**Hand-over after the visit: bolt cutter for site and rescue crews**

The customer supplies fencing gangs, building sites and rescue vans. They want a two-handed bolt cutter for bar, chain and hard wire, to be used by one person with no power supply. They expect to take 10,000 a year.

What it has to do:
- Cut 8 mm mild bar (490 N/mm²) all day with the arms alone, at no more than 300 N on each grip.
- Cut 13 mm bar (650 N/mm²) now and then. One strong person may brace one handle and push on the other with the whole body. The handles must not stay bent.
- Cut 8 mm hard wire (1,600 N/mm²). They ask for edges of at least 58 HRC.
- Part thin wire cleanly: no more than 0.3 mm between the shut edges when new. The user must be able to take up at least 0.4 mm of wear at the tips, with ordinary spanners.

Limits:
- Shut, it goes in a van tray 900 mm long and 220 mm wide.
- Mass 5 kg at most, as it is carried up ladders.
- Open, the middles of the grips may be no more than 1.2 m apart, or shorter users can't start the cut.
- Gloved knuckles must not be trapped. The grips stay at least 40 mm apart, even when pushed as hard as for the largest bar.

It lives in rain, mud and frost. Users will grease and oil it, but not much more.

Factory cost should stay under 45 euros, or it won't sit beside the tools they stock now.

## Design

**1. From bar to edge force**

I take the peak force at the edge as three quarters of the bar's section times its strength, reached when the edges are halfway through. This is to be tested.
- 8 mm mild bar: 0.75 × 50 mm² × 490 = 18.5 kN.
- 8 mm hard wire: 60 kN.
- 13 mm bar: 0.75 × 133 mm² × 650 = 65 kN.

The 13 mm bar sizes the steel. The 8 mm mild bar sets the everyday effort.

**2. One pair of levers is not enough**

Two plain levers on one pivot would be cheapest. In a 900 mm tray the hand gets about 800 mm of lever. Even with the bar only 20 mm from the pivot, the 13 mm cut needs 65 kN × 20 / 800 = 1,600 N. No one can push that.

So I use two stages. Each jaw rocks on a jaw bolt, and two straps tie these bolts together. The handle heads form a toggle between the jaw tails. As it straightens it drives the tails apart, and its leverage rises as the cut goes on. The jaw bolts are 56 mm apart, and the tail bolts lie 93 mm behind them.

- 8 mm mild bar: 18.5 kN × 24.5 / 93 = 4.9 kN at each tail. The centre bolt then stands 23 mm behind the line of the tail bolts and the hands are 578 mm from it, so each grip needs 4.9 kN × 23 / 578 = 195 N. Friction makes it about 220 N.
- 13 mm bar: 65 kN × 30.6 / 93 = 21 kN at each tail, and 21 kN × 26 / 578 = 950 N. With friction it is about 1,100 N.

Shut, the centre bolt stays 5.9 mm behind the tail bolts' line, so the toggle can't pass over centre.

**3. How wide it opens, and how long the handles are**

At 120° of spread the tips are about 25 mm apart. A 13 mm bar then seats with its centre 30.6 mm ahead of the jaw bolts, about 4 mm short of the straps. At 90° it would seat 44 mm ahead and need over 20% more push. Reaching the straps would take 136°. The tail bolts would then be only 20 mm apart, and the bosses round them would collide. I stop at 120°, where a shoulder of one head meets the other.

Handles that fill the 900 mm tray would ease the 13 mm cut, but open they would put the grips 1.3 m apart. At 779 mm overall they are 1.07 m apart.

Parallel handles would leave about 48 mm between the shut grips, and overtravel and bending would use up all of that. Splaying each tube by 4.3° leaves 114 mm at the narrowest place.

**4. Keeping two free jaws in step**

Five pivots in a ring leave one freedom too many: one jaw could run ahead of the other. A 6 × 13.8 mm needle roller between the jaws acts as a single gear tooth. It lies in a round seat in each jaw and is a stock part, where cut teeth would need their own machining. The seats pass the jaw bolts' line at half opening, so they part by 0.5 mm at most.

**5. Jaws: one shape, one steel, one hard skin**

Both jaws are the same 14 mm thick forging in 50CrMo4, one turned over. The edge has 60° included and a 0.5 mm land that bears on hard wire.

The edge decides the steel. 42CrMo4, as in the heads, would save a second forging steel, but it would leave the edge at about 55 HRC, 3 short. 50CrMo4 has at least 0.46% carbon: quenched, it comes to about 20 + 60 × √0.46 = 61 HRC, and a light temper takes off about 2. The forging is first quenched and tempered to about 30 HRC, which stays as a tough core, and machined. Then I harden the whole jaw by induction, to at least 58 HRC and 2.8 mm deep. The skin also serves the pivots and carries the bending.

A harder skin is also more brittle, so before release edge and tail eye must be tested for chips and cracks on hard wire and 13 mm bar.

**6. Straps and bolts**

The jaw bolts carry 65 + 21 = 86 kN, or 43 kN per strap. Each strap is 8 mm thick and 41 mm wide with a 16 mm hole: 43,000 / (25 × 8) = 215 N/mm². The 16 mm shanks work in double shear at about the same stress. Tail bolts have 10 mm shanks.

**7. Handles: forged heads, tube arms**

Solid 25 mm bars would add about 0.83 kg each and take the tool to 6.5 kg. A 25 × 4 mm tube has a section modulus of 1,206 mm³. Just past the head's spigot it sees 1,100 N × 413 mm / 1,206 = 377 N/mm², against a yield of about 750.

Welding would soften tempered steel close to the largest moment. Instead the tube is pressed on a 1:20 taper, 68 mm long, and dimpled into a groove.

The lip at the tube's mouth sets the wall. Pressing on stretches it, and in the 13 mm cut the spigot bears hardest there: about 650 N per mm of length if the load falls off evenly along the taper, and I allow twice that for crowding at the mouth. The lip's two sides share it. A 23 × 3 mm tube would be 0.6 kg lighter for the pair, but its lip would be 1.25 mm thick: 370 + 1,300 / (2 × 1.25) = 890 N/mm², and it would take a set in the first full cut. The 25 × 4 mm tube keeps 2.25 mm: 340 + 1,300 / (2 × 2.25) = 630 N/mm².

**8. A soft landing on a steel stop**

A polyurethane sleeve meets the other head's lug as the edges meet. It gives 2.5 mm, or 2° of handle travel. The lug then lands on the steel peg inside. Those 2° also press the edges together, by about 0.1 mm of spring at the tips.

**9. Taking up wear**

Shims would mean dismantling the pivot. Here the centre bolt's middle journal is 0.6 mm off centre. The user slackens the nut, lifts the head over a lug, turns it by flats and drops it back. This lengthens the toggle by up to 1 mm from new: 1.0 × 50 / 93 = 0.54 mm at the tips.

**Making 10,000 a year**

- Jaws and heads: drop forged, with 5 to 7° of draft on the outer walls and a parting in the middle plane. Only working faces are machined. The heads' arms are induction hardened.
- Straps: blanked and pierced from tempered plate, holes reamed, blackened.
- Tubes: sawn from tempered drawn tube and taper bored.
- Bolts: cold headed in 23MnB4, threads rolled, hardened, shanks ground.
- Grips (TPE) and buffer (TPU): injection moulded with undersize bores, and beads that catch in grooves.
- Bought: the roller, two M12 and three M8 lock nuts, and their washers.
- Heads and tubes are painted, bolts blackened and jaws oiled against rain.

**Putting it together**

1. Press the painted tubes on the heads and dimple them. Push on the buffer.
2. Put both jaw bolts through one strap. Add the greased jaws, the roller and the second strap.
3. Run the lock nuts up until the jaws just swing.
4. Slide the tongue into the fork and fit the eccentric bolt.
5. Slide the heads over the jaw tails and fit the tail bolts.
6. Set the edge gap, push on the grips and make a proof cut.

**Check against the brief**

| Target | Verdict |
|---|---|
| 8 mm mild bar, 300 N | Met by calculation, about 220 N; friction to be tested |
| 13 mm bar, one person | To be tested: about 1,100 N, the limit of a strong user |
| Handles not left bent | Missed so far: by calculation the tube holds, at 377 of 750 N/mm² past the spigot and about 630 at its lip, but the heads' arms are stressed highest where the web runs sharply into boss and collar. Before release the web needs a forged radius at both ends. Its size, and how it runs out into the web's front edge, have to be worked out for 1,100 N; full cuts must then show that neither arms nor tubes take a set |
| 8 mm hard wire | To be tested: about 720 N, one handle braced |
| Edge 58 HRC | Met by calculation, at least 58 HRC; to be measured on the first jaws, and edge and tail eye to be tested for chips and cracks |
| Gap 0.3 mm when new | Met as drawn, 0 with the play taken up; set at assembly |
| 0.4 mm of wear taken up | Met as drawn, 0.54 mm at the tips, about half that where the bar lies. Setting the gap at assembly can use up part of it, so the holes' tolerances have to be worked out to leave 0.4 mm |
| Tray 900 × 220 mm | Met, 779 × 192 mm |
| 5 kg | Met as drawn, 4.8 kg; to be weighed, as only 0.2 kg is left for the scatter of forgings and tubes |
| Reach 1.2 m | Met, 1.07 m |
| Grips 40 mm apart | 114 mm at first touch; about 60 mm expected under the hardest push, to be tested |
| Rain, mud and frost | To be tested; pivots are greased, not sealed |
| 45 euros | Not shown: all parts, with their hardening and finish, and the assembly have to be priced for 10,000 a year before release |

The model doesn't have the web's forged radius yet: its ends are still sharp.

Other trade-offs:
- The jaw's skin is deep for a 14 mm part, so the edge and the rim of the tail eye harden right through.
- The buffer only softens the landing. The steel stop and the arms take the rest.
- The rated push of 1,000 N would suit a bar lying against the straps. The 13 mm bar's real seat adds about a tenth.

design.py (build123d, millimetres) builds the pieces and their assembly, and ends with product, the parts list, where each made piece names the folder of its shop programs. Its other words: bodies: what moves as one, the first standing still; joins: how the copies of a body hold; joints: a tree, each at 0 in the pose drawn; holds_by: the pair that keeps a setting, or hand, or load; stops: copies that meet at the end of a range; loops: pins that close a linkage; order: each copy with the way it comes from, and how far; show: about six seconds of the product at work; stands: false if it is held, hung or bolted down; set: formed after fitting; along: threaded on before the wire is fixed; yearly: how many are made in a year; spec: the ratings, loads, sizes and flows of such a product.

FILE: design.py
"""Compound bolt cutter, shut and lying flat. x runs from the tail bolts toward the grips."""
from functools import cache
from math import cos, radians, sin, tan

from build123d import *


# Linkage
JAW_LEVER = 93  # jaw bolts to tail bolts
JAW_BOLT_Y = 28
TAIL = (0, 37)
CENTRE = (5.5, 6)
LOCK_ANGLE = 55  # from the centre bolt to its lock lug
ECCENTRICITY = 0.6
SETTING = LOCK_ANGLE - 10  # of the offset as new; one flat opens the tips by 0.1 mm, the four others close them by 0.15 to 0.6
KNEE = (CENTRE[0] + ECCENTRICITY * cos(radians(SETTING)), CENTRE[1] + ECCENTRICITY * sin(radians(SETTING)))
SPREAD = 120
PIVOT_PLAY = 0.04  # off each journal

# Jaw: x from the jaw bolts, y from the line where the edges meet. Outlines are corners (x, y, radius).
JAW_T = 14
JAW_STOCK = 1  # forged on each face
JAW_DRAFT, JAW_ROUND = 7, 3
NOSE = 50
# The jaw's holes lie off those of straps and heads by the play, so that the edges meet with the play taken up as a cut takes it up.
PIVOT, EYE = (0, JAW_BOLT_Y + PIVOT_PLAY), (JAW_LEVER, TAIL[1] - PIVOT_PLAY)
EDGE_LAND = 0.5  # the blunt tip of the wedge: it bears on hard wire, and the bevels can be dressed without moving it
EDGE_ANGLE, EDGE_W = 30, 5.5  # the ground bevel, on each side
BEVEL_W, BEVEL_STEP = 16, 1.5  # the forged slope behind it, and the step at which that ends
EDGE_END, SLOPE_END = -18, -13  # under the strap
RUN_OUT_D, RUN_OUT_Y = 20, -2  # the bevel's cutter runs beside the edge and leaves a cone where it stops
APEX_Z = EDGE_LAND / 2 + RUN_OUT_Y * tan(radians(EDGE_ANGLE))
SEAT_LOBE = [(-15.5, 3, 6), (-4.5, 4.5, 10), (3, -1.5, 5), (10, 4.5, 18)]  # the roller's seat lies in a lobe, so that it doesn't notch the beam
JAW_OUTLINE = [(-NOSE, -1, 0), (-21, -1, 5), *SEAT_LOBE, (102, 26.5, 9), (102, 46.5, 9), (42, 41.5, 150), (-11, 46.5, 30), (-NOSE, 23.5, 6)]
POCKET = [(17, 12.5, 3), (74.5, 26.5, 3), (74.5, 38.5, 3), (42, 36, 100), (17, 38.5, 3)]
POCKET_DEPTH, POCKET_DRAFT, POCKET_ROUND = 2, 30, 2
ROLLER_D, ROLLER_L, ROLLER_SEAT_D = 6, 13.8, 6.1  # seat for a DIN 5402-3 needle roller
ROLLER_AT = (3.5, 0.25)  # the seats pass the line of the jaw bolts at half opening, and so stay close at both ends

# Strap
STRAP_L, STRAP_W, STRAP_END_R, STRAP_CORNER_R = 97, 41, 42, 2
STRAP_T = 8
STRAP_PLAY = 0.1  # of the jaws between the straps, as the lock nuts set it
STRAP_Z = (JAW_T + STRAP_PLAY) / 2

# Handle heads, both drawn on the +y side
HEAD_T, WEB_T, GROOVE_T = 25, 13, 10
SLOT_W = JAW_T + 0.4
HEAD_DRAFT, HEAD_ROUND = 5, 1.5
RECESS_DRAFT, RECESS_ROUND, RIM_ROUND = 10, 3, 0.5
SEAM, SPLAY = (97.5, 40), 4.3  # where the tube starts, and its angle
TUBE_AXIS = Location(SEAM, SPLAY)
COLLAR_D, COLLAR_L = 22, 8
FLARE_D, FLARE_L = 34, 72  # the round collar grows into the flat boss
BOSS_R = 12  # of the fork's cheeks
RELIEF_R = BOSS_R + ECCENTRICITY + 0.7  # their room, at any setting of the eccentric
SHOULDER_ANGLE, SHOULDER_R = 111, 3  # the tongue head's shoulder is cut back this far, and ends the opening
BACK = [(23, 18.5, 4), (24, 33, 4), (84, 37, 4), (89, 27, 4), (102, 28, 0), (100, 51.5, 0), (23, 44.5, 150),
        (-13, 46, 11), (-13, 27, 9)]  # rim, collar and tail boss, alike on both heads
BOSS_FRONT, BOSS_BACK, BOSS_END = CENTRE[0] - BOSS_R, CENTRE[0] + BOSS_R, CENTRE[1] - BOSS_R
FORK_PLATE = [*BACK, (-2, 18, 8), (BOSS_FRONT, 8.5, 10), (BOSS_FRONT, BOSS_END, BOSS_R), (BOSS_BACK, BOSS_END, BOSS_R), (BOSS_BACK, 10, 10)]
TONGUE_PLATE = [*BACK, (-0.5, 17.5, 9), (BOSS_FRONT, 3, 10), (-6, -17.5, 11.5), (BOSS_BACK, -17.5, 11.5), (17, 7, 20)]
RECESS = [(28, 14, 0), (84, 14, 0), (84, 25, 4), (93, 31, 3.5), (91, 45.5, 5), (19.5, 40, 6), (19.5, 24.5, 14)]
WEB = [(94, 29, 4), (89.5, 41.5, 3), (14, 36, 0), (14, 12.5, 0), (32, 26.5, 25)]
STOP_X, STOP_Y, STOP_W = 77.5, 15, 11  # where the stop lug meets the buffer
BUFFER_L = 25
PEG_Y = BUFFER_L - STOP_Y  # the buffer's seat
OVERTRAVEL = 2  # degrees that the buffer, an open sleeve, gives until the lug lands flat on the peg inside it
PEG_L = round(BUFFER_L - (STOP_X - KNEE[0]) * sin(radians(OVERTRAVEL)), 1)
PEG_D, PEG_ROOT, PEG_ROUND, PEG_BEAD_AT = 8, 0.5, 1.5, 5
STUB_Y = PEG_Y - PEG_L - 2  # the lug is forged this long, and the peg milled from it
STOP_FACE, STOP_STOCK = Location((STOP_X, STOP_Y), OVERTRAVEL), 1  # forged, the lug's nose is too rough for a stop, so it is milled flat
FORK_WEB = [*WEB, (66.5, 28, 6), (74.5, STOP_Y - STOP_STOCK, 4), (80.5, STOP_Y - STOP_STOCK, 4), (85, 26, 8)]
TONGUE_WEB = [*WEB, (STOP_X - STOP_W / 2, 28, 12), (STOP_X - STOP_W / 2, STUB_Y, 2.5), (STOP_X + STOP_W / 2, STUB_Y, 2.5),
              (STOP_X + STOP_W / 2, 25.5, 9)]
FORK_SLOT = [(10.5, 50), (10.5, 20), (24, 10)]  # its floor
TONGUE_SLOT_AT, TONGUE_SLOT_D = (-24, 51), 80  # its floor is the side cutter's arc
LOCK_W, LOCK_AT = 7, 10  # the lug that bears on a flat of the eccentric's head
LOCK_H, LOCK_PLAY = 4, 0.25
# The spigot is a self-holding taper: thickest at the seam, where it carries the bending, and thinnest where the tube has taken that over.
SEAT_D, TAPER, SPIGOT_L = 20.5, 1 / 20, 68
SPIGOT_TIGHT = 0.04  # pressed on with 52 kN, so that the scatter of both cones only shifts the seam, by up to 1 mm
SPIGOT_R = (SEAT_D + SPIGOT_TIGHT) / 2  # at the seam
SPIGOT_ROOT, ROOT_AT, SPIGOT_CHAMFER = 4, -2, 1  # the root is a radius that runs out of the collar
DIMPLE_AT, DIMPLE_D, DIMPLE_H = 52, 6, 1.2  # a ball punch stakes the tube from behind into a groove of the spigot

# Tube, grip and buffer
TUBE_D, TUBE_L, TUBE_CHAMFER = 25, 536, 0.5
TUBE_WALL = 4  # leaves a lip of 2.25 at the mouth of the taper
TUBE_BORE = TUBE_D - 2 * TUBE_WALL
SEAT_L = (SEAT_D - TUBE_BORE) / TAPER
BEAD_AT, BEAD_W, BEAD_H = TUBE_L - 12, 3, 0.8  # beads in grip and buffer catch in grooves of tube and peg
GRIP_L, GRIP_MOUTH_R = 114, 14.8
GRIP_END, GRIP_VENT_D, GRIP_TIGHT = 4, 3, 0.8
GRIP_AT = TUBE_L + GRIP_END - GRIP_L
CREST_R, VALLEY_R = 16.2, 13.3  # corners of the waves, before they are rounded
FIRST_VALLEY, FIRST_CREST, WAVE, WAVES = 16, 36.5, 25, 3
BUFFER_TIGHT = 0.8

# Bolts: heads for 21 and 14 mm spanners, threads for ISO 7040 nuts on ISO 7089 washers
BIG_AF, SMALL_AF = 21, 14
CROWN, CROWN_ANGLE = 0.95, 30  # a head's flat top, as a share of its width, and the chamfer round it
BIG_HEAD_H, SMALL_HEAD_H = 8, 6
JAW_HOLE, TAIL_HOLE = 16, 10
UPPER_HOLE, TONGUE_HOLE, LOWER_HOLE = 12.5, 10.5, 8.5  # of the eccentric
BIG_M, SMALL_M = 12, 8
PITCH = {BIG_M: 1.75, SMALL_M: 1.25}
WASHER = {BIG_M: (13, 24, 2.5), SMALL_M: (8.4, 16, 1.6)}  # bore, outside, thickness
NUT = {BIG_M: (18, 10.8, 14.4), SMALL_M: (13, 6.8, 9.2)}  # across flats, hexagon's height, whole height
STACK = 2 * (STRAP_Z + STRAP_T)
JAW_SHANK, TAIL_SHANK = STACK - 1, HEAD_T - 1  # they end inside the lower plate; their lock nuts are run up until the jaws just swing
JAW_BOLT_L, TAIL_BOLT_L, ECCENTRIC_L = 49, 38, 39
HEAD_GAP = 0.6  # under the eccentric's head: its nut clamps the middle journal on the lower cheek and doesn't pinch the fork
CHEEK_T = (HEAD_T - SLOT_W) / 2
HEAD_TURN = LOCK_ANGLE - 30  # brings a flat of the eccentric's head to the lug
AXIAL, OFFSET = (0, 0), (ECCENTRICITY * cos(radians(SETTING - HEAD_TURN)), ECCENTRICITY * sin(radians(SETTING - HEAD_TURN)))
JOURNALS = [(UPPER_HOLE, AXIAL, HEAD_GAP + CHEEK_T - 0.3), (TONGUE_HOLE, OFFSET, HEAD_GAP + CHEEK_T + SLOT_W),
            (LOWER_HOLE, AXIAL, HEAD_GAP + TAIL_SHANK)]
ON_BASE = (Align.CENTER, Align.CENTER, Align.MIN)


def outline(corners):
    with BuildSketch() as sketch:
        with BuildLine():
            FilletPolyline([c[:2] for c in corners], radius=[c[2] for c in corners], close=True)
        make_face()
    return sketch.face() if sketch.face().normal_at().Z > 0 else -sketch.face()


def raised(face, height, angle, radius):
    """A forged rise on a face of the XY plane: drafted walls and a rounded top edge."""
    with BuildPart() as rise:
        extrude(face, height)
        draft(rise.faces().filter_by(lambda f: abs(f.normal_at().Z) < 0.5), Plane.XY, angle)
        fillet(rise.faces().sort_by(Axis.Z)[-1].edges(), radius)
    return rise.part


def sunk(face, depth, angle, radius):
    """What a die sinks down to a floor on the XY plane: drafted walls and a rounded floor edge."""
    with BuildPart() as hollow:
        extrude(face, depth)
        draft(hollow.faces().filter_by(lambda f: abs(f.normal_at().Z) < 0.5), Plane.XY, -angle)
        fillet(hollow.faces().sort_by(Axis.Z)[0].edges(), radius)
    return hollow.part


def turned(points, axis=Axis.Z):
    """A solid of revolution from points (r, z) about Z, or (x, r) about X."""
    with BuildPart() as solid:
        with BuildSketch(Plane.XZ):
            Polygon(*points, align=None)
        revolve(axis=axis)
    return solid.part


@cache
def jaw_forging():
    edge_z = EDGE_LAND / 2 + EDGE_W * tan(radians(EDGE_ANGLE))
    slope = Plane((0, EDGE_W, edge_z), x_dir=(1, 0, 0), z_dir=(0, edge_z + BEVEL_STEP - JAW_T / 2, BEVEL_W - EDGE_W))
    with BuildSketch() as floor:
        with Locations((SLOPE_END, BEVEL_W - EDGE_W)):
            RectangleRounded(NOSE, 2 * BEVEL_W, 4, align=Align.MAX)
    with BuildPart() as jaw:
        add(raised(outline(JAW_OUTLINE), JAW_T / 2 + JAW_STOCK, JAW_DRAFT, JAW_ROUND))
        with Locations((0, 0, JAW_T / 2 - POCKET_DEPTH)):
            add(sunk(outline(POCKET), JAW_T / 2, POCKET_DRAFT, POCKET_ROUND), mode=Mode.SUBTRACT)
        add(slope * sunk(floor.face(), JAW_T, POCKET_DRAFT, BEVEL_STEP), mode=Mode.SUBTRACT)
        mirror(about=Plane.XY)
    return jaw.part


def make_jaw():
    rise, r = tan(radians(EDGE_ANGLE)), RUN_OUT_D / 2
    flank = [(0, APEX_Z), (r, APEX_Z + r * rise), (r, JAW_T), (0, JAW_T)]
    with BuildPart() as bevel:
        with BuildSketch(Plane.YZ.offset(EDGE_END)):
            with Locations((RUN_OUT_Y, 0)):
                Polygon(*flank, align=None)
        extrude(amount=-NOSE)
        with Locations((EDGE_END, RUN_OUT_Y)):
            add(turned(flank))
        mirror(about=Plane.XY)
    with BuildPart() as jaw:
        add(jaw_forging())
        Box(3 * JAW_LEVER, JAW_LEVER, JAW_T, align=(Align.CENTER, Align.MIN, Align.CENTER), mode=Mode.INTERSECT)
        add(bevel.part, mode=Mode.SUBTRACT)
        with Locations(ROLLER_AT):
            Hole(ROLLER_SEAT_D / 2)
        with Locations(PIVOT):
            Hole(JAW_HOLE / 2)
        with Locations(EYE):
            Hole(TAIL_HOLE / 2)
    return jaw.part


def make_strap():
    with BuildPart() as strap:
        with BuildSketch() as plan:
            SlotOverall(STRAP_L, 2 * STRAP_END_R, rotation=90)
            Rectangle(STRAP_W, 2 * STRAP_L, mode=Mode.INTERSECT)
            fillet(plan.vertices().filter_by(lambda v: abs(v.X) > 1), STRAP_CORNER_R)
        extrude(amount=STRAP_T)
        with Locations((0, JAW_BOLT_Y), (0, -JAW_BOLT_Y)):
            Hole(JAW_HOLE / 2)
    return strap.part


def head_forging(plate, web):
    """What both handle heads share: bosses, a rim that rounds into the collar, a groove and a sunk web."""
    flare = [(-FLARE_L, FLARE_D / 2), (-COLLAR_L, COLLAR_D / 2), (COLLAR_L, COLLAR_D / 2), (COLLAR_L, FLARE_D), (-FLARE_L, FLARE_D)]
    with BuildPart() as head:
        add(raised(outline(plate), HEAD_T / 2, HEAD_DRAFT, HEAD_ROUND))
        add(TUBE_AXIS * turned(flare, Axis.X), mode=Mode.SUBTRACT)
        with Locations((0, 0, GROOVE_T / 2)):
            add(sunk(outline(RECESS), HEAD_T / 2, RECESS_DRAFT, RECESS_ROUND), mode=Mode.SUBTRACT)
        fillet(head.edges(Select.NEW).filter_by(lambda e: e.bounding_box().min.Z > GROOVE_T / 2 + RECESS_ROUND), RIM_ROUND)
        add(raised(outline(web), WEB_T / 2, HEAD_DRAFT, HEAD_ROUND))
        mirror(about=Plane.XY)
    return head.part


@cache
def fork_forging():
    with BuildSketch() as lock:
        RectangleRounded(LOCK_W, LOCK_W, 1.5)
    with BuildPart() as head:
        add(head_forging(FORK_PLATE, FORK_WEB))
        with Locations(Location((*CENTRE, HEAD_T / 2), LOCK_ANGLE) * Pos(LOCK_AT, 0)):
            add(raised(lock.face(), LOCK_H, JAW_DRAFT, 1))
    return head.part


@cache
def tongue_forging():
    return head_forging(TONGUE_PLATE, TONGUE_WEB)


def spigot_r(x):
    return SPIGOT_R - TAPER * x / 2


def machined_head(forging, slot):
    """Turns the spigot, cuts the fork and bores the tail bolt's hole."""
    root, tip, c = spigot_r(ROOT_AT), spigot_r(SPIGOT_L), SPIGOT_CHAMFER
    with BuildPart() as chips:
        with BuildSketch(Plane.XZ):
            add(outline([(ROOT_AT, root, SPIGOT_ROOT), (COLLAR_L, spigot_r(COLLAR_L), 0), (COLLAR_L, root + 2, 0), (ROOT_AT - 2, root + 2, 0)]))
        revolve(axis=Axis.X)
    with BuildPart() as spigot:
        with BuildSketch(Plane.XZ):
            Polygon((0, 0), (SPIGOT_L, 0), (SPIGOT_L, tip - c), (SPIGOT_L - c, spigot_r(SPIGOT_L - c)), (0, SPIGOT_R), align=None)
            with Locations((DIMPLE_AT, spigot_r(DIMPLE_AT) - DIMPLE_H + DIMPLE_D / 2)):
                Circle(DIMPLE_D / 2, mode=Mode.SUBTRACT)
        revolve(axis=Axis.X)
    with BuildPart() as head:
        add(forging)
        add(TUBE_AXIS * chips.part, mode=Mode.SUBTRACT)
        add(TUBE_AXIS * spigot.part)
        extrude(slot, SLOT_W / 2, both=True, mode=Mode.SUBTRACT)
        with Locations(TAIL):
            Hole(TAIL_HOLE / 2)
    return head.part


def make_fork_head():
    with BuildSketch() as slot:
        Polygon(*FORK_SLOT, (FORK_SLOT[-1][0], -HEAD_T), (-HEAD_T, -HEAD_T), (-HEAD_T, FORK_SLOT[0][1]), align=None)
    with BuildPart() as head:
        add(machined_head(fork_forging(), slot.face()))
        with Locations(Location((*CENTRE, HEAD_T / 2), LOCK_ANGLE)):
            Box(SMALL_AF + 2 * LOCK_PLAY, 2 * LOCK_W, 2 * LOCK_H, align=ON_BASE, mode=Mode.SUBTRACT)
        with Locations(STOP_FACE):
            Box(STOP_W, STOP_W, HEAD_T, align=(Align.CENTER, Align.MAX, Align.CENTER), mode=Mode.SUBTRACT)
        with Locations(CENTRE):
            Hole(LOWER_HOLE / 2)
            Cylinder(UPPER_HOLE / 2, HEAD_T, align=ON_BASE, mode=Mode.SUBTRACT)
    return head.part


def make_tongue_head():
    with BuildSketch() as slot:
        with Locations(TONGUE_SLOT_AT):
            Circle(TONGUE_SLOT_D / 2)
    with BuildPart() as relief:
        with BuildSketch(Plane.XY.offset(JAW_T / 2)) as plan:
            Circle(RELIEF_R)
            Rectangle(2 * RELIEF_R, 2 * RELIEF_R, rotation=SHOULDER_ANGLE, align=Align.MIN)
            fillet(plan.vertices().sort_by_distance((0, RELIEF_R))[0], SHOULDER_R)
        extrude(amount=HEAD_T)
        mirror(about=Plane.XY)
    with BuildPart() as chips:
        with BuildSketch(Plane.XZ):
            add(outline([(PEG_D / 2, 0, PEG_ROOT), (STOP_W, 0, 0), (STOP_W, BUFFER_L, 0), (0, BUFFER_L, 0), (0, PEG_L, 0), (PEG_D / 2, PEG_L, PEG_ROUND)]))
            with Locations((PEG_D / 2, PEG_BEAD_AT)):
                Rectangle(2 * BEAD_H, BEAD_W, align=(Align.CENTER, Align.MIN))
        revolve(axis=Axis.Z)
    with BuildPart() as head:
        add(machined_head(tongue_forging(), slot.face()))
        add(Pos(STOP_X, PEG_Y) * Rot(90, 0, 0) * chips.part, mode=Mode.SUBTRACT)
        with Locations((KNEE[0], -KNEE[1])):
            add(relief.part, mode=Mode.SUBTRACT)
            Hole(TONGUE_HOLE / 2)
    return head.part


def tube_blank():
    r, c = TUBE_D / 2, TUBE_CHAMFER
    groove = [(r, BEAD_AT), (r - BEAD_H, BEAD_AT), (r - BEAD_H, BEAD_AT + BEAD_W), (r, BEAD_AT + BEAD_W)]
    outside = [(r - c, 0), (r, c), *groove, (r, TUBE_L - c), (r - c, TUBE_L)]
    return turned([*outside, (TUBE_BORE / 2, TUBE_L), (TUBE_BORE / 2, SEAT_L), (SEAT_D / 2, 0)])


def make_tube():
    ball, seat = DIMPLE_D / 2, (SEAT_D - TAPER * DIMPLE_AT) / 2
    with BuildPart() as tube:
        add(tube_blank())
        with Locations((seat - DIMPLE_H + ball, 0, DIMPLE_AT)):
            Sphere(ball, arc_size1=0, rotation=(0, -90, 0), align=ON_BASE)
        with Locations((TUBE_D / 2 - DIMPLE_H + ball, 0, DIMPLE_AT)):
            Sphere(ball, mode=Mode.SUBTRACT)
    return tube.part


def beaded_bore(d, depth, z):
    """The bore of a grip or of the buffer, with a bead at z."""
    r = d / 2
    bead = [(r, z), (r - BEAD_H, z + BEAD_W / 2), (r - BEAD_H, z + BEAD_W - BEAD_H / 2), (r, z + BEAD_W)]
    return turned([(0, 0), (r, 0), *bead, (r, depth), (0, depth)])


def grip_bore():
    return beaded_bore(TUBE_D - GRIP_TIGHT, GRIP_L - GRIP_END, BEAD_AT - GRIP_AT)


def buffer_bore():
    return beaded_bore(PEG_D - BUFFER_TIGHT, BUFFER_L, PEG_BEAD_AT)


def make_grip():
    side = [(0, 0, 0), (GRIP_MOUTH_R, 0, 1.5), (VALLEY_R, FIRST_VALLEY, 40)]
    for i in range(WAVES):
        side += [(CREST_R, FIRST_CREST + i * WAVE, 30), (VALLEY_R, FIRST_CREST + (i + 0.5) * WAVE, 10)]
    side += [(CREST_R, GRIP_L - 3.5, 2.5), (TUBE_D / 4, GRIP_L, 20), (0, GRIP_L, 0)]
    with BuildPart() as grip:
        with BuildSketch(Plane.XZ):
            add(outline(side))
        revolve(axis=Axis.Z)
        add(grip_bore(), mode=Mode.SUBTRACT)
        Hole(GRIP_VENT_D / 2)
    return grip.part


def make_buffer():
    with BuildPart() as buffer:
        Cylinder(STOP_W / 2, BUFFER_L, align=ON_BASE)
        fillet(buffer.edges().sort_by(Axis.Z)[-1], 0.5)
        add(buffer_bore(), mode=Mode.SUBTRACT)
    return buffer.part


def hexagon(af, height):
    """A hexagon on z = 0, with its top corners chamfered."""
    land = CROWN * af / 2
    with BuildPart() as head:
        with BuildSketch():
            RegularPolygon(af / 2, 6, major_radius=False)
        extrude(amount=height)
        add(turned([(0, 0), (af, 0), (af, height - (af - land) * tan(radians(CROWN_ANGLE))), (land, height), (0, height)]), mode=Mode.INTERSECT)
    return head.part


def bolt(af, head_h, journals, thread, length):
    """A hexagon bolt; journals are (hole, offset, depth under the head)."""
    with BuildPart() as part:
        Cylinder(thread / 2, length, rotation=(180, 0, 0), align=ON_BASE)
        chamfer(part.edges().sort_by(Axis.Z)[0], PITCH[thread] / 2)
        for hole, offset, depth in journals:
            with Locations((*offset, -depth)):
                Cylinder((hole - PIVOT_PLAY) / 2, depth, align=ON_BASE)
        add(hexagon(af, head_h))
    return part.part


def make_jaw_bolt():
    return bolt(BIG_AF, BIG_HEAD_H, [(JAW_HOLE, AXIAL, JAW_SHANK)], BIG_M, JAW_BOLT_L)


def make_tail_bolt():
    return bolt(SMALL_AF, SMALL_HEAD_H, [(TAIL_HOLE, AXIAL, TAIL_SHANK)], SMALL_M, TAIL_BOLT_L)


def make_eccentric_bolt():
    return bolt(SMALL_AF, SMALL_HEAD_H, JOURNALS, SMALL_M, ECCENTRIC_L)

def make_nut(m):
    af, hexagon_h, height = NUT[m]
    with BuildPart() as nut:
        add(hexagon(af, hexagon_h))
        add(turned([(0, hexagon_h), (0.47 * af, hexagon_h), (0.47 * af, height - 1), (0.4 * af, height), (0, height)]))
        Hole(m / 2)
    return nut.part


def make_washer(m):
    bore, outside, thickness = WASHER[m]
    with BuildPart() as washer:
        Cylinder(outside / 2, thickness, align=ON_BASE)
        Hole(bore / 2)
    return washer.part


def make_roller():
    with BuildPart() as roller:
        Cylinder(ROLLER_D / 2, ROLLER_L)
        chamfer(roller.edges().filter_by(GeomType.CIRCLE), 0.4)
    return roller.part


MID_Z = JAW_BOLT_L - STACK / 2  # the middle plane above the floor
MID, OVER = Pos(0, 0, MID_Z), Rot(180, 0, 0)
SIDES = [MID, MID * OVER]
JAW_BOLTS = [(-JAW_LEVER, side * (JAW_BOLT_Y + PIVOT_PLAY / 2)) for side in (1, -1)]
TAIL_BOLTS = [(TAIL[0], side * (TAIL[1] - PIVOT_PLAY / 2)) for side in (1, -1)]
ROLLER = (ROLLER_AT[0] - JAW_LEVER, ROLLER_AT[1])

if __name__ == "__main__":
    jaw, strap, tube, grip = make_jaw(), make_strap(), make_tube(), make_grip()
    jaw_bolt, tail_bolt = make_jaw_bolt(), make_tail_bolt()
    big_nut, small_nut, big_washer, small_washer = make_nut(BIG_M), make_nut(SMALL_M), make_washer(BIG_M), make_washer(SMALL_M)
    along_tube = TUBE_AXIS * Rot(0, 90, 0)
    assembly = Compound(children=[
        *[side * Pos(-JAW_LEVER, 0, STRAP_Z) * strap for side in SIDES],  # Strap
        *[side * Pos(-JAW_LEVER, 0) * jaw for side in SIDES],  # Jaw
        MID * Pos(*ROLLER) * make_roller(),  # Roller-1
        MID * make_fork_head(),  # Fork head-1
        MID * OVER * make_tongue_head(),  # Tongue head-1
        *[side * along_tube * Rot(0, 0, turn) * tube for side, turn in zip(SIDES, (0, 180))],  # Tube
        *[side * along_tube * Pos(0, 0, GRIP_AT) * grip for side in SIDES],  # Grip
        MID * Pos(STOP_X, -PEG_Y) * Rot(-90, 0, 0) * make_buffer(),  # Buffer-1
        *[MID * Pos(*at, STACK / 2) * jaw_bolt for at in JAW_BOLTS],  # Jaw bolt
        *[MID * Pos(*at, HEAD_T / 2) * tail_bolt for at in TAIL_BOLTS],  # Tail bolt
        MID * Location((*CENTRE, HEAD_T / 2 + HEAD_GAP), HEAD_TURN) * make_eccentric_bolt(),  # Eccentric bolt-1
        *[MID * Pos(*at, -STACK / 2) * OVER * big_washer for at in JAW_BOLTS],  # Washer M12
        *[MID * Pos(*at, -STACK / 2 - WASHER[BIG_M][2]) * OVER * big_nut for at in JAW_BOLTS],  # Lock nut M12
        *[MID * Pos(*at, -HEAD_T / 2) * OVER * small_washer for at in (*TAIL_BOLTS, CENTRE)],  # Washer M8
        *[MID * Pos(*at, -HEAD_T / 2 - WASHER[SMALL_M][2]) * OVER * small_nut for at in (*TAIL_BOLTS, CENTRE)],  # Lock nut M8
    ])

UP, DOWN = [0, 0, 1], [0, 0, -1]
TUBE_WAYS = [[cos(radians(SPLAY)), side * sin(radians(SPLAY)), 0] for side in (1, -1)]
RED = "#e2201a paint"
ARM_CUT = 8, 18500  # 490 N/mm2: 220 N square to the grips, the routine cut by the arms
BRACED_CUT = 10, 30000  # 490 N/mm2: 400 N, with one handle braced and both hands on the other
FULL_CUT = 13, 65000  # 650 N/mm2: the limit, with the whole body pushing square on that handle; 8 mm hard wire takes 720 N
FULL_PUSH = 1000


def male_thread(m, length, shank):
    return [{"male": True, "d": m, "pitch": PITCH[m], "from": [0, 0, -length], "to": [0, 0, -shank - PITCH[m]]}]


product = {
    "name": "Compound bolt cutter, 780 mm",
    "yearly": 10000,
    "pieces": {
        # All 42CrMo4 and 50CrMo4 is quenched and tempered to about 30 HRC before it is machined; jaws (to at least 58 HRC) and the heads' arms are then induction hardened.
        "Jaw": {"folder": "jaw", "material": "alloy steel 50CrMo4", "finish": "#858585 steel"},
        "Strap": {"folder": "strap", "material": "alloy steel 42CrMo4", "finish": "blackened steel"},
        "Fork head": {"folder": "fork_head", "material": "alloy steel 42CrMo4", "finish": RED},
        "Tongue head": {"folder": "tongue_head", "material": "alloy steel 42CrMo4", "finish": RED},
        "Tube": {"folder": "tube", "material": "alloy steel 42CrMo4", "finish": RED, "set": True},
        "Grip": {"folder": "grip", "material": "TPE", "finish": "black plastic"},
        "Buffer": {"folder": "buffer", "material": "TPU", "finish": "black rubber"},
        "Jaw bolt": {"folder": "jaw_bolt", "material": "bolt steel 23MnB4", "finish": "blackened steel",
                     "threads": male_thread(BIG_M, JAW_BOLT_L, JAW_SHANK)},
        "Tail bolt": {"folder": "tail_bolt", "material": "bolt steel 23MnB4", "finish": "blackened steel",
                      "threads": male_thread(SMALL_M, TAIL_BOLT_L, TAIL_SHANK)},
        "Eccentric bolt": {"folder": "eccentric_bolt", "material": "bolt steel 23MnB4", "finish": "blackened steel",
                           "threads": male_thread(SMALL_M, ECCENTRIC_L, HEAD_GAP + TAIL_SHANK)},
        "Roller": {"bought": "needle roller 6 x 13.8, DIN 5402-3", "material": "bearing steel 100Cr6", "finish": "steel", "grams": 3},
        "Washer M12": {"bought": "ISO7089 M12"},
        "Washer M8": {"bought": "ISO7089 M8"},
        "Lock nut M12": {"bought": "ISO7040 M12"},
        "Lock nut M8": {"bought": "ISO7040 M8"},
    },
    # The roller floats between both jaws and belongs to neither
    # The eccentric is a setting: its nut is backed off three turns, and its head lifted over the lug and turned by flats
    "bodies": {
        "straps": ["Strap-1", "Strap-2", "Jaw bolt-1", "Jaw bolt-2", "Washer M12-1", "Washer M12-2", "Lock nut M12-1", "Lock nut M12-2"],
        "far jaw": ["Jaw-1", "Roller-1"],
        "near jaw": ["Jaw-2"],
        "fork handle": ["Fork head-1", "Tube-1", "Grip-1", "Tail bolt-1", "Washer M8-1", "Lock nut M8-1",
                        "Eccentric bolt-1", "Washer M8-3", "Lock nut M8-3"],
        "tongue handle": ["Tongue head-1", "Tube-2", "Grip-2", "Buffer-1", "Tail bolt-2", "Washer M8-2", "Lock nut M8-2"],
    },
    # The tubes are pressed on their tapers and then dimpled. Grips and buffer are stretched on, and also catch by a bead.
    "joins": [["Tube-1", "Fork head-1", "press"], ["Tube-2", "Tongue head-1", "press"], ["Grip-1", "Tube-1", "press"],
              ["Grip-2", "Tube-2", "press"], ["Buffer-1", "Tongue head-1", "press"]],
    "joints": [
        {"name": "far jaw", "type": "hinge", "on": "straps", "moves": "far jaw", "at": [*JAW_BOLTS[0], MID_Z], "axis": DOWN},
        {"name": "near jaw", "type": "hinge", "on": "straps", "moves": "near jaw", "at": [*JAW_BOLTS[1], MID_Z], "axis": UP},
        {"name": "far tail", "type": "hinge", "on": "far jaw", "moves": "fork handle", "at": [*TAIL_BOLTS[0], MID_Z], "axis": UP},
        # Pushed hard, the handles go OVERTRAVEL past 0 to the steel stop, which presses the edges together with about 3.5 kN
        {"name": "spread", "type": "hinge", "on": "fork handle", "moves": "tongue handle", "at": [*KNEE, MID_Z], "axis": DOWN,
         "range": [0, SPREAD], "holds_by": "hand"},
    ],
    "loops": [{"between": ["near jaw", "tongue handle"], "at": [*TAIL_BOLTS[1], MID_Z], "axis": UP},
              # The roller lies in two round seats, which part by 0.5 mm at most
              {"between": ["near jaw", "far jaw"], "type": "slot", "at": [*ROLLER, MID_Z], "axis": UP, "along": [0, 1, 0]}],
    "stops": [{"joint": "spread", "at": 0, "between": ["Fork head-1", "Buffer-1"]},
              {"joint": "spread", "at": SPREAD, "between": ["Fork head-1", "Tongue head-1"]}],
    "order": [
        {"put": ["Strap-1"]},
        {"put": ["Jaw bolt-1", "Jaw bolt-2"], "from": UP, "travel": 50},
        {"put": ["Jaw-1"], "from": DOWN, "travel": 45},
        {"put": ["Jaw-2"], "from": DOWN, "travel": 45},
        {"put": ["Roller-1"], "from": DOWN, "travel": 45},
        {"put": ["Strap-2"], "from": DOWN, "travel": 35},
        {"put": ["Washer M12-1", "Washer M12-2"], "from": DOWN, "travel": 25},
        {"put": ["Lock nut M12-1", "Lock nut M12-2"], "from": DOWN, "travel": 25},
        {"group": "handles", "steps": [
            {"put": ["Fork head-1"]},
            {"put": ["Tube-1"], "from": TUBE_WAYS[0], "travel": 80},
            {"group": "tongue", "steps": [
                {"put": ["Tongue head-1"]},
                {"put": ["Tube-2"], "from": TUBE_WAYS[1], "travel": 80},
                {"put": ["Buffer-1"], "from": [0, 1, 0], "travel": 30}]},
            {"put": ["@tongue"], "from": [0, -1, 0], "travel": 40},
            {"put": ["Eccentric bolt-1"], "from": UP, "travel": 45},
            {"put": ["Washer M8-3"], "from": DOWN, "travel": 20},
            {"put": ["Lock nut M8-3"], "from": DOWN, "travel": 20}]},
        {"put": ["@handles"], "from": [1, 0, 0], "travel": 40},
        {"put": ["Tail bolt-1", "Tail bolt-2"], "from": UP, "travel": 45},
        {"put": ["Washer M8-1", "Washer M8-2"], "from": DOWN, "travel": 20},
        {"put": ["Lock nut M8-1", "Lock nut M8-2"], "from": DOWN, "travel": 20},
        {"put": ["Grip-1"], "from": TUBE_WAYS[0], "travel": 120},
        {"put": ["Grip-2"], "from": TUBE_WAYS[1], "travel": 120},
    ],
    "show": [{"move": {"spread": SPREAD}, "seconds": 2}, {"move": {"spread": 0}, "seconds": 2},
             {"move": {"spread": 60}, "seconds": 1}, {"move": {"spread": 0}, "seconds": 1}],
    "stands": False,
    "spec": {"size": [780, 192, None], "grams": 4800,
             "work": [{"drive": "spread", "by": "arm", "out": "far jaw", "travel": 14, "newtons": force * (STRAP_W + bar) / 2}
                      for bar, force in (FULL_CUT, BRACED_CUT, ARM_CUT)],
             "loads": [{"joint": "spread", "newtons": FULL_PUSH},
                       {"on": "Jaw-1", "newtons": FULL_CUT[1], "way": [0, 1, 0], "at": [-JAW_LEVER - (STRAP_W + FULL_CUT[0]) / 2, EDGE_W, MID_Z]}]},
}
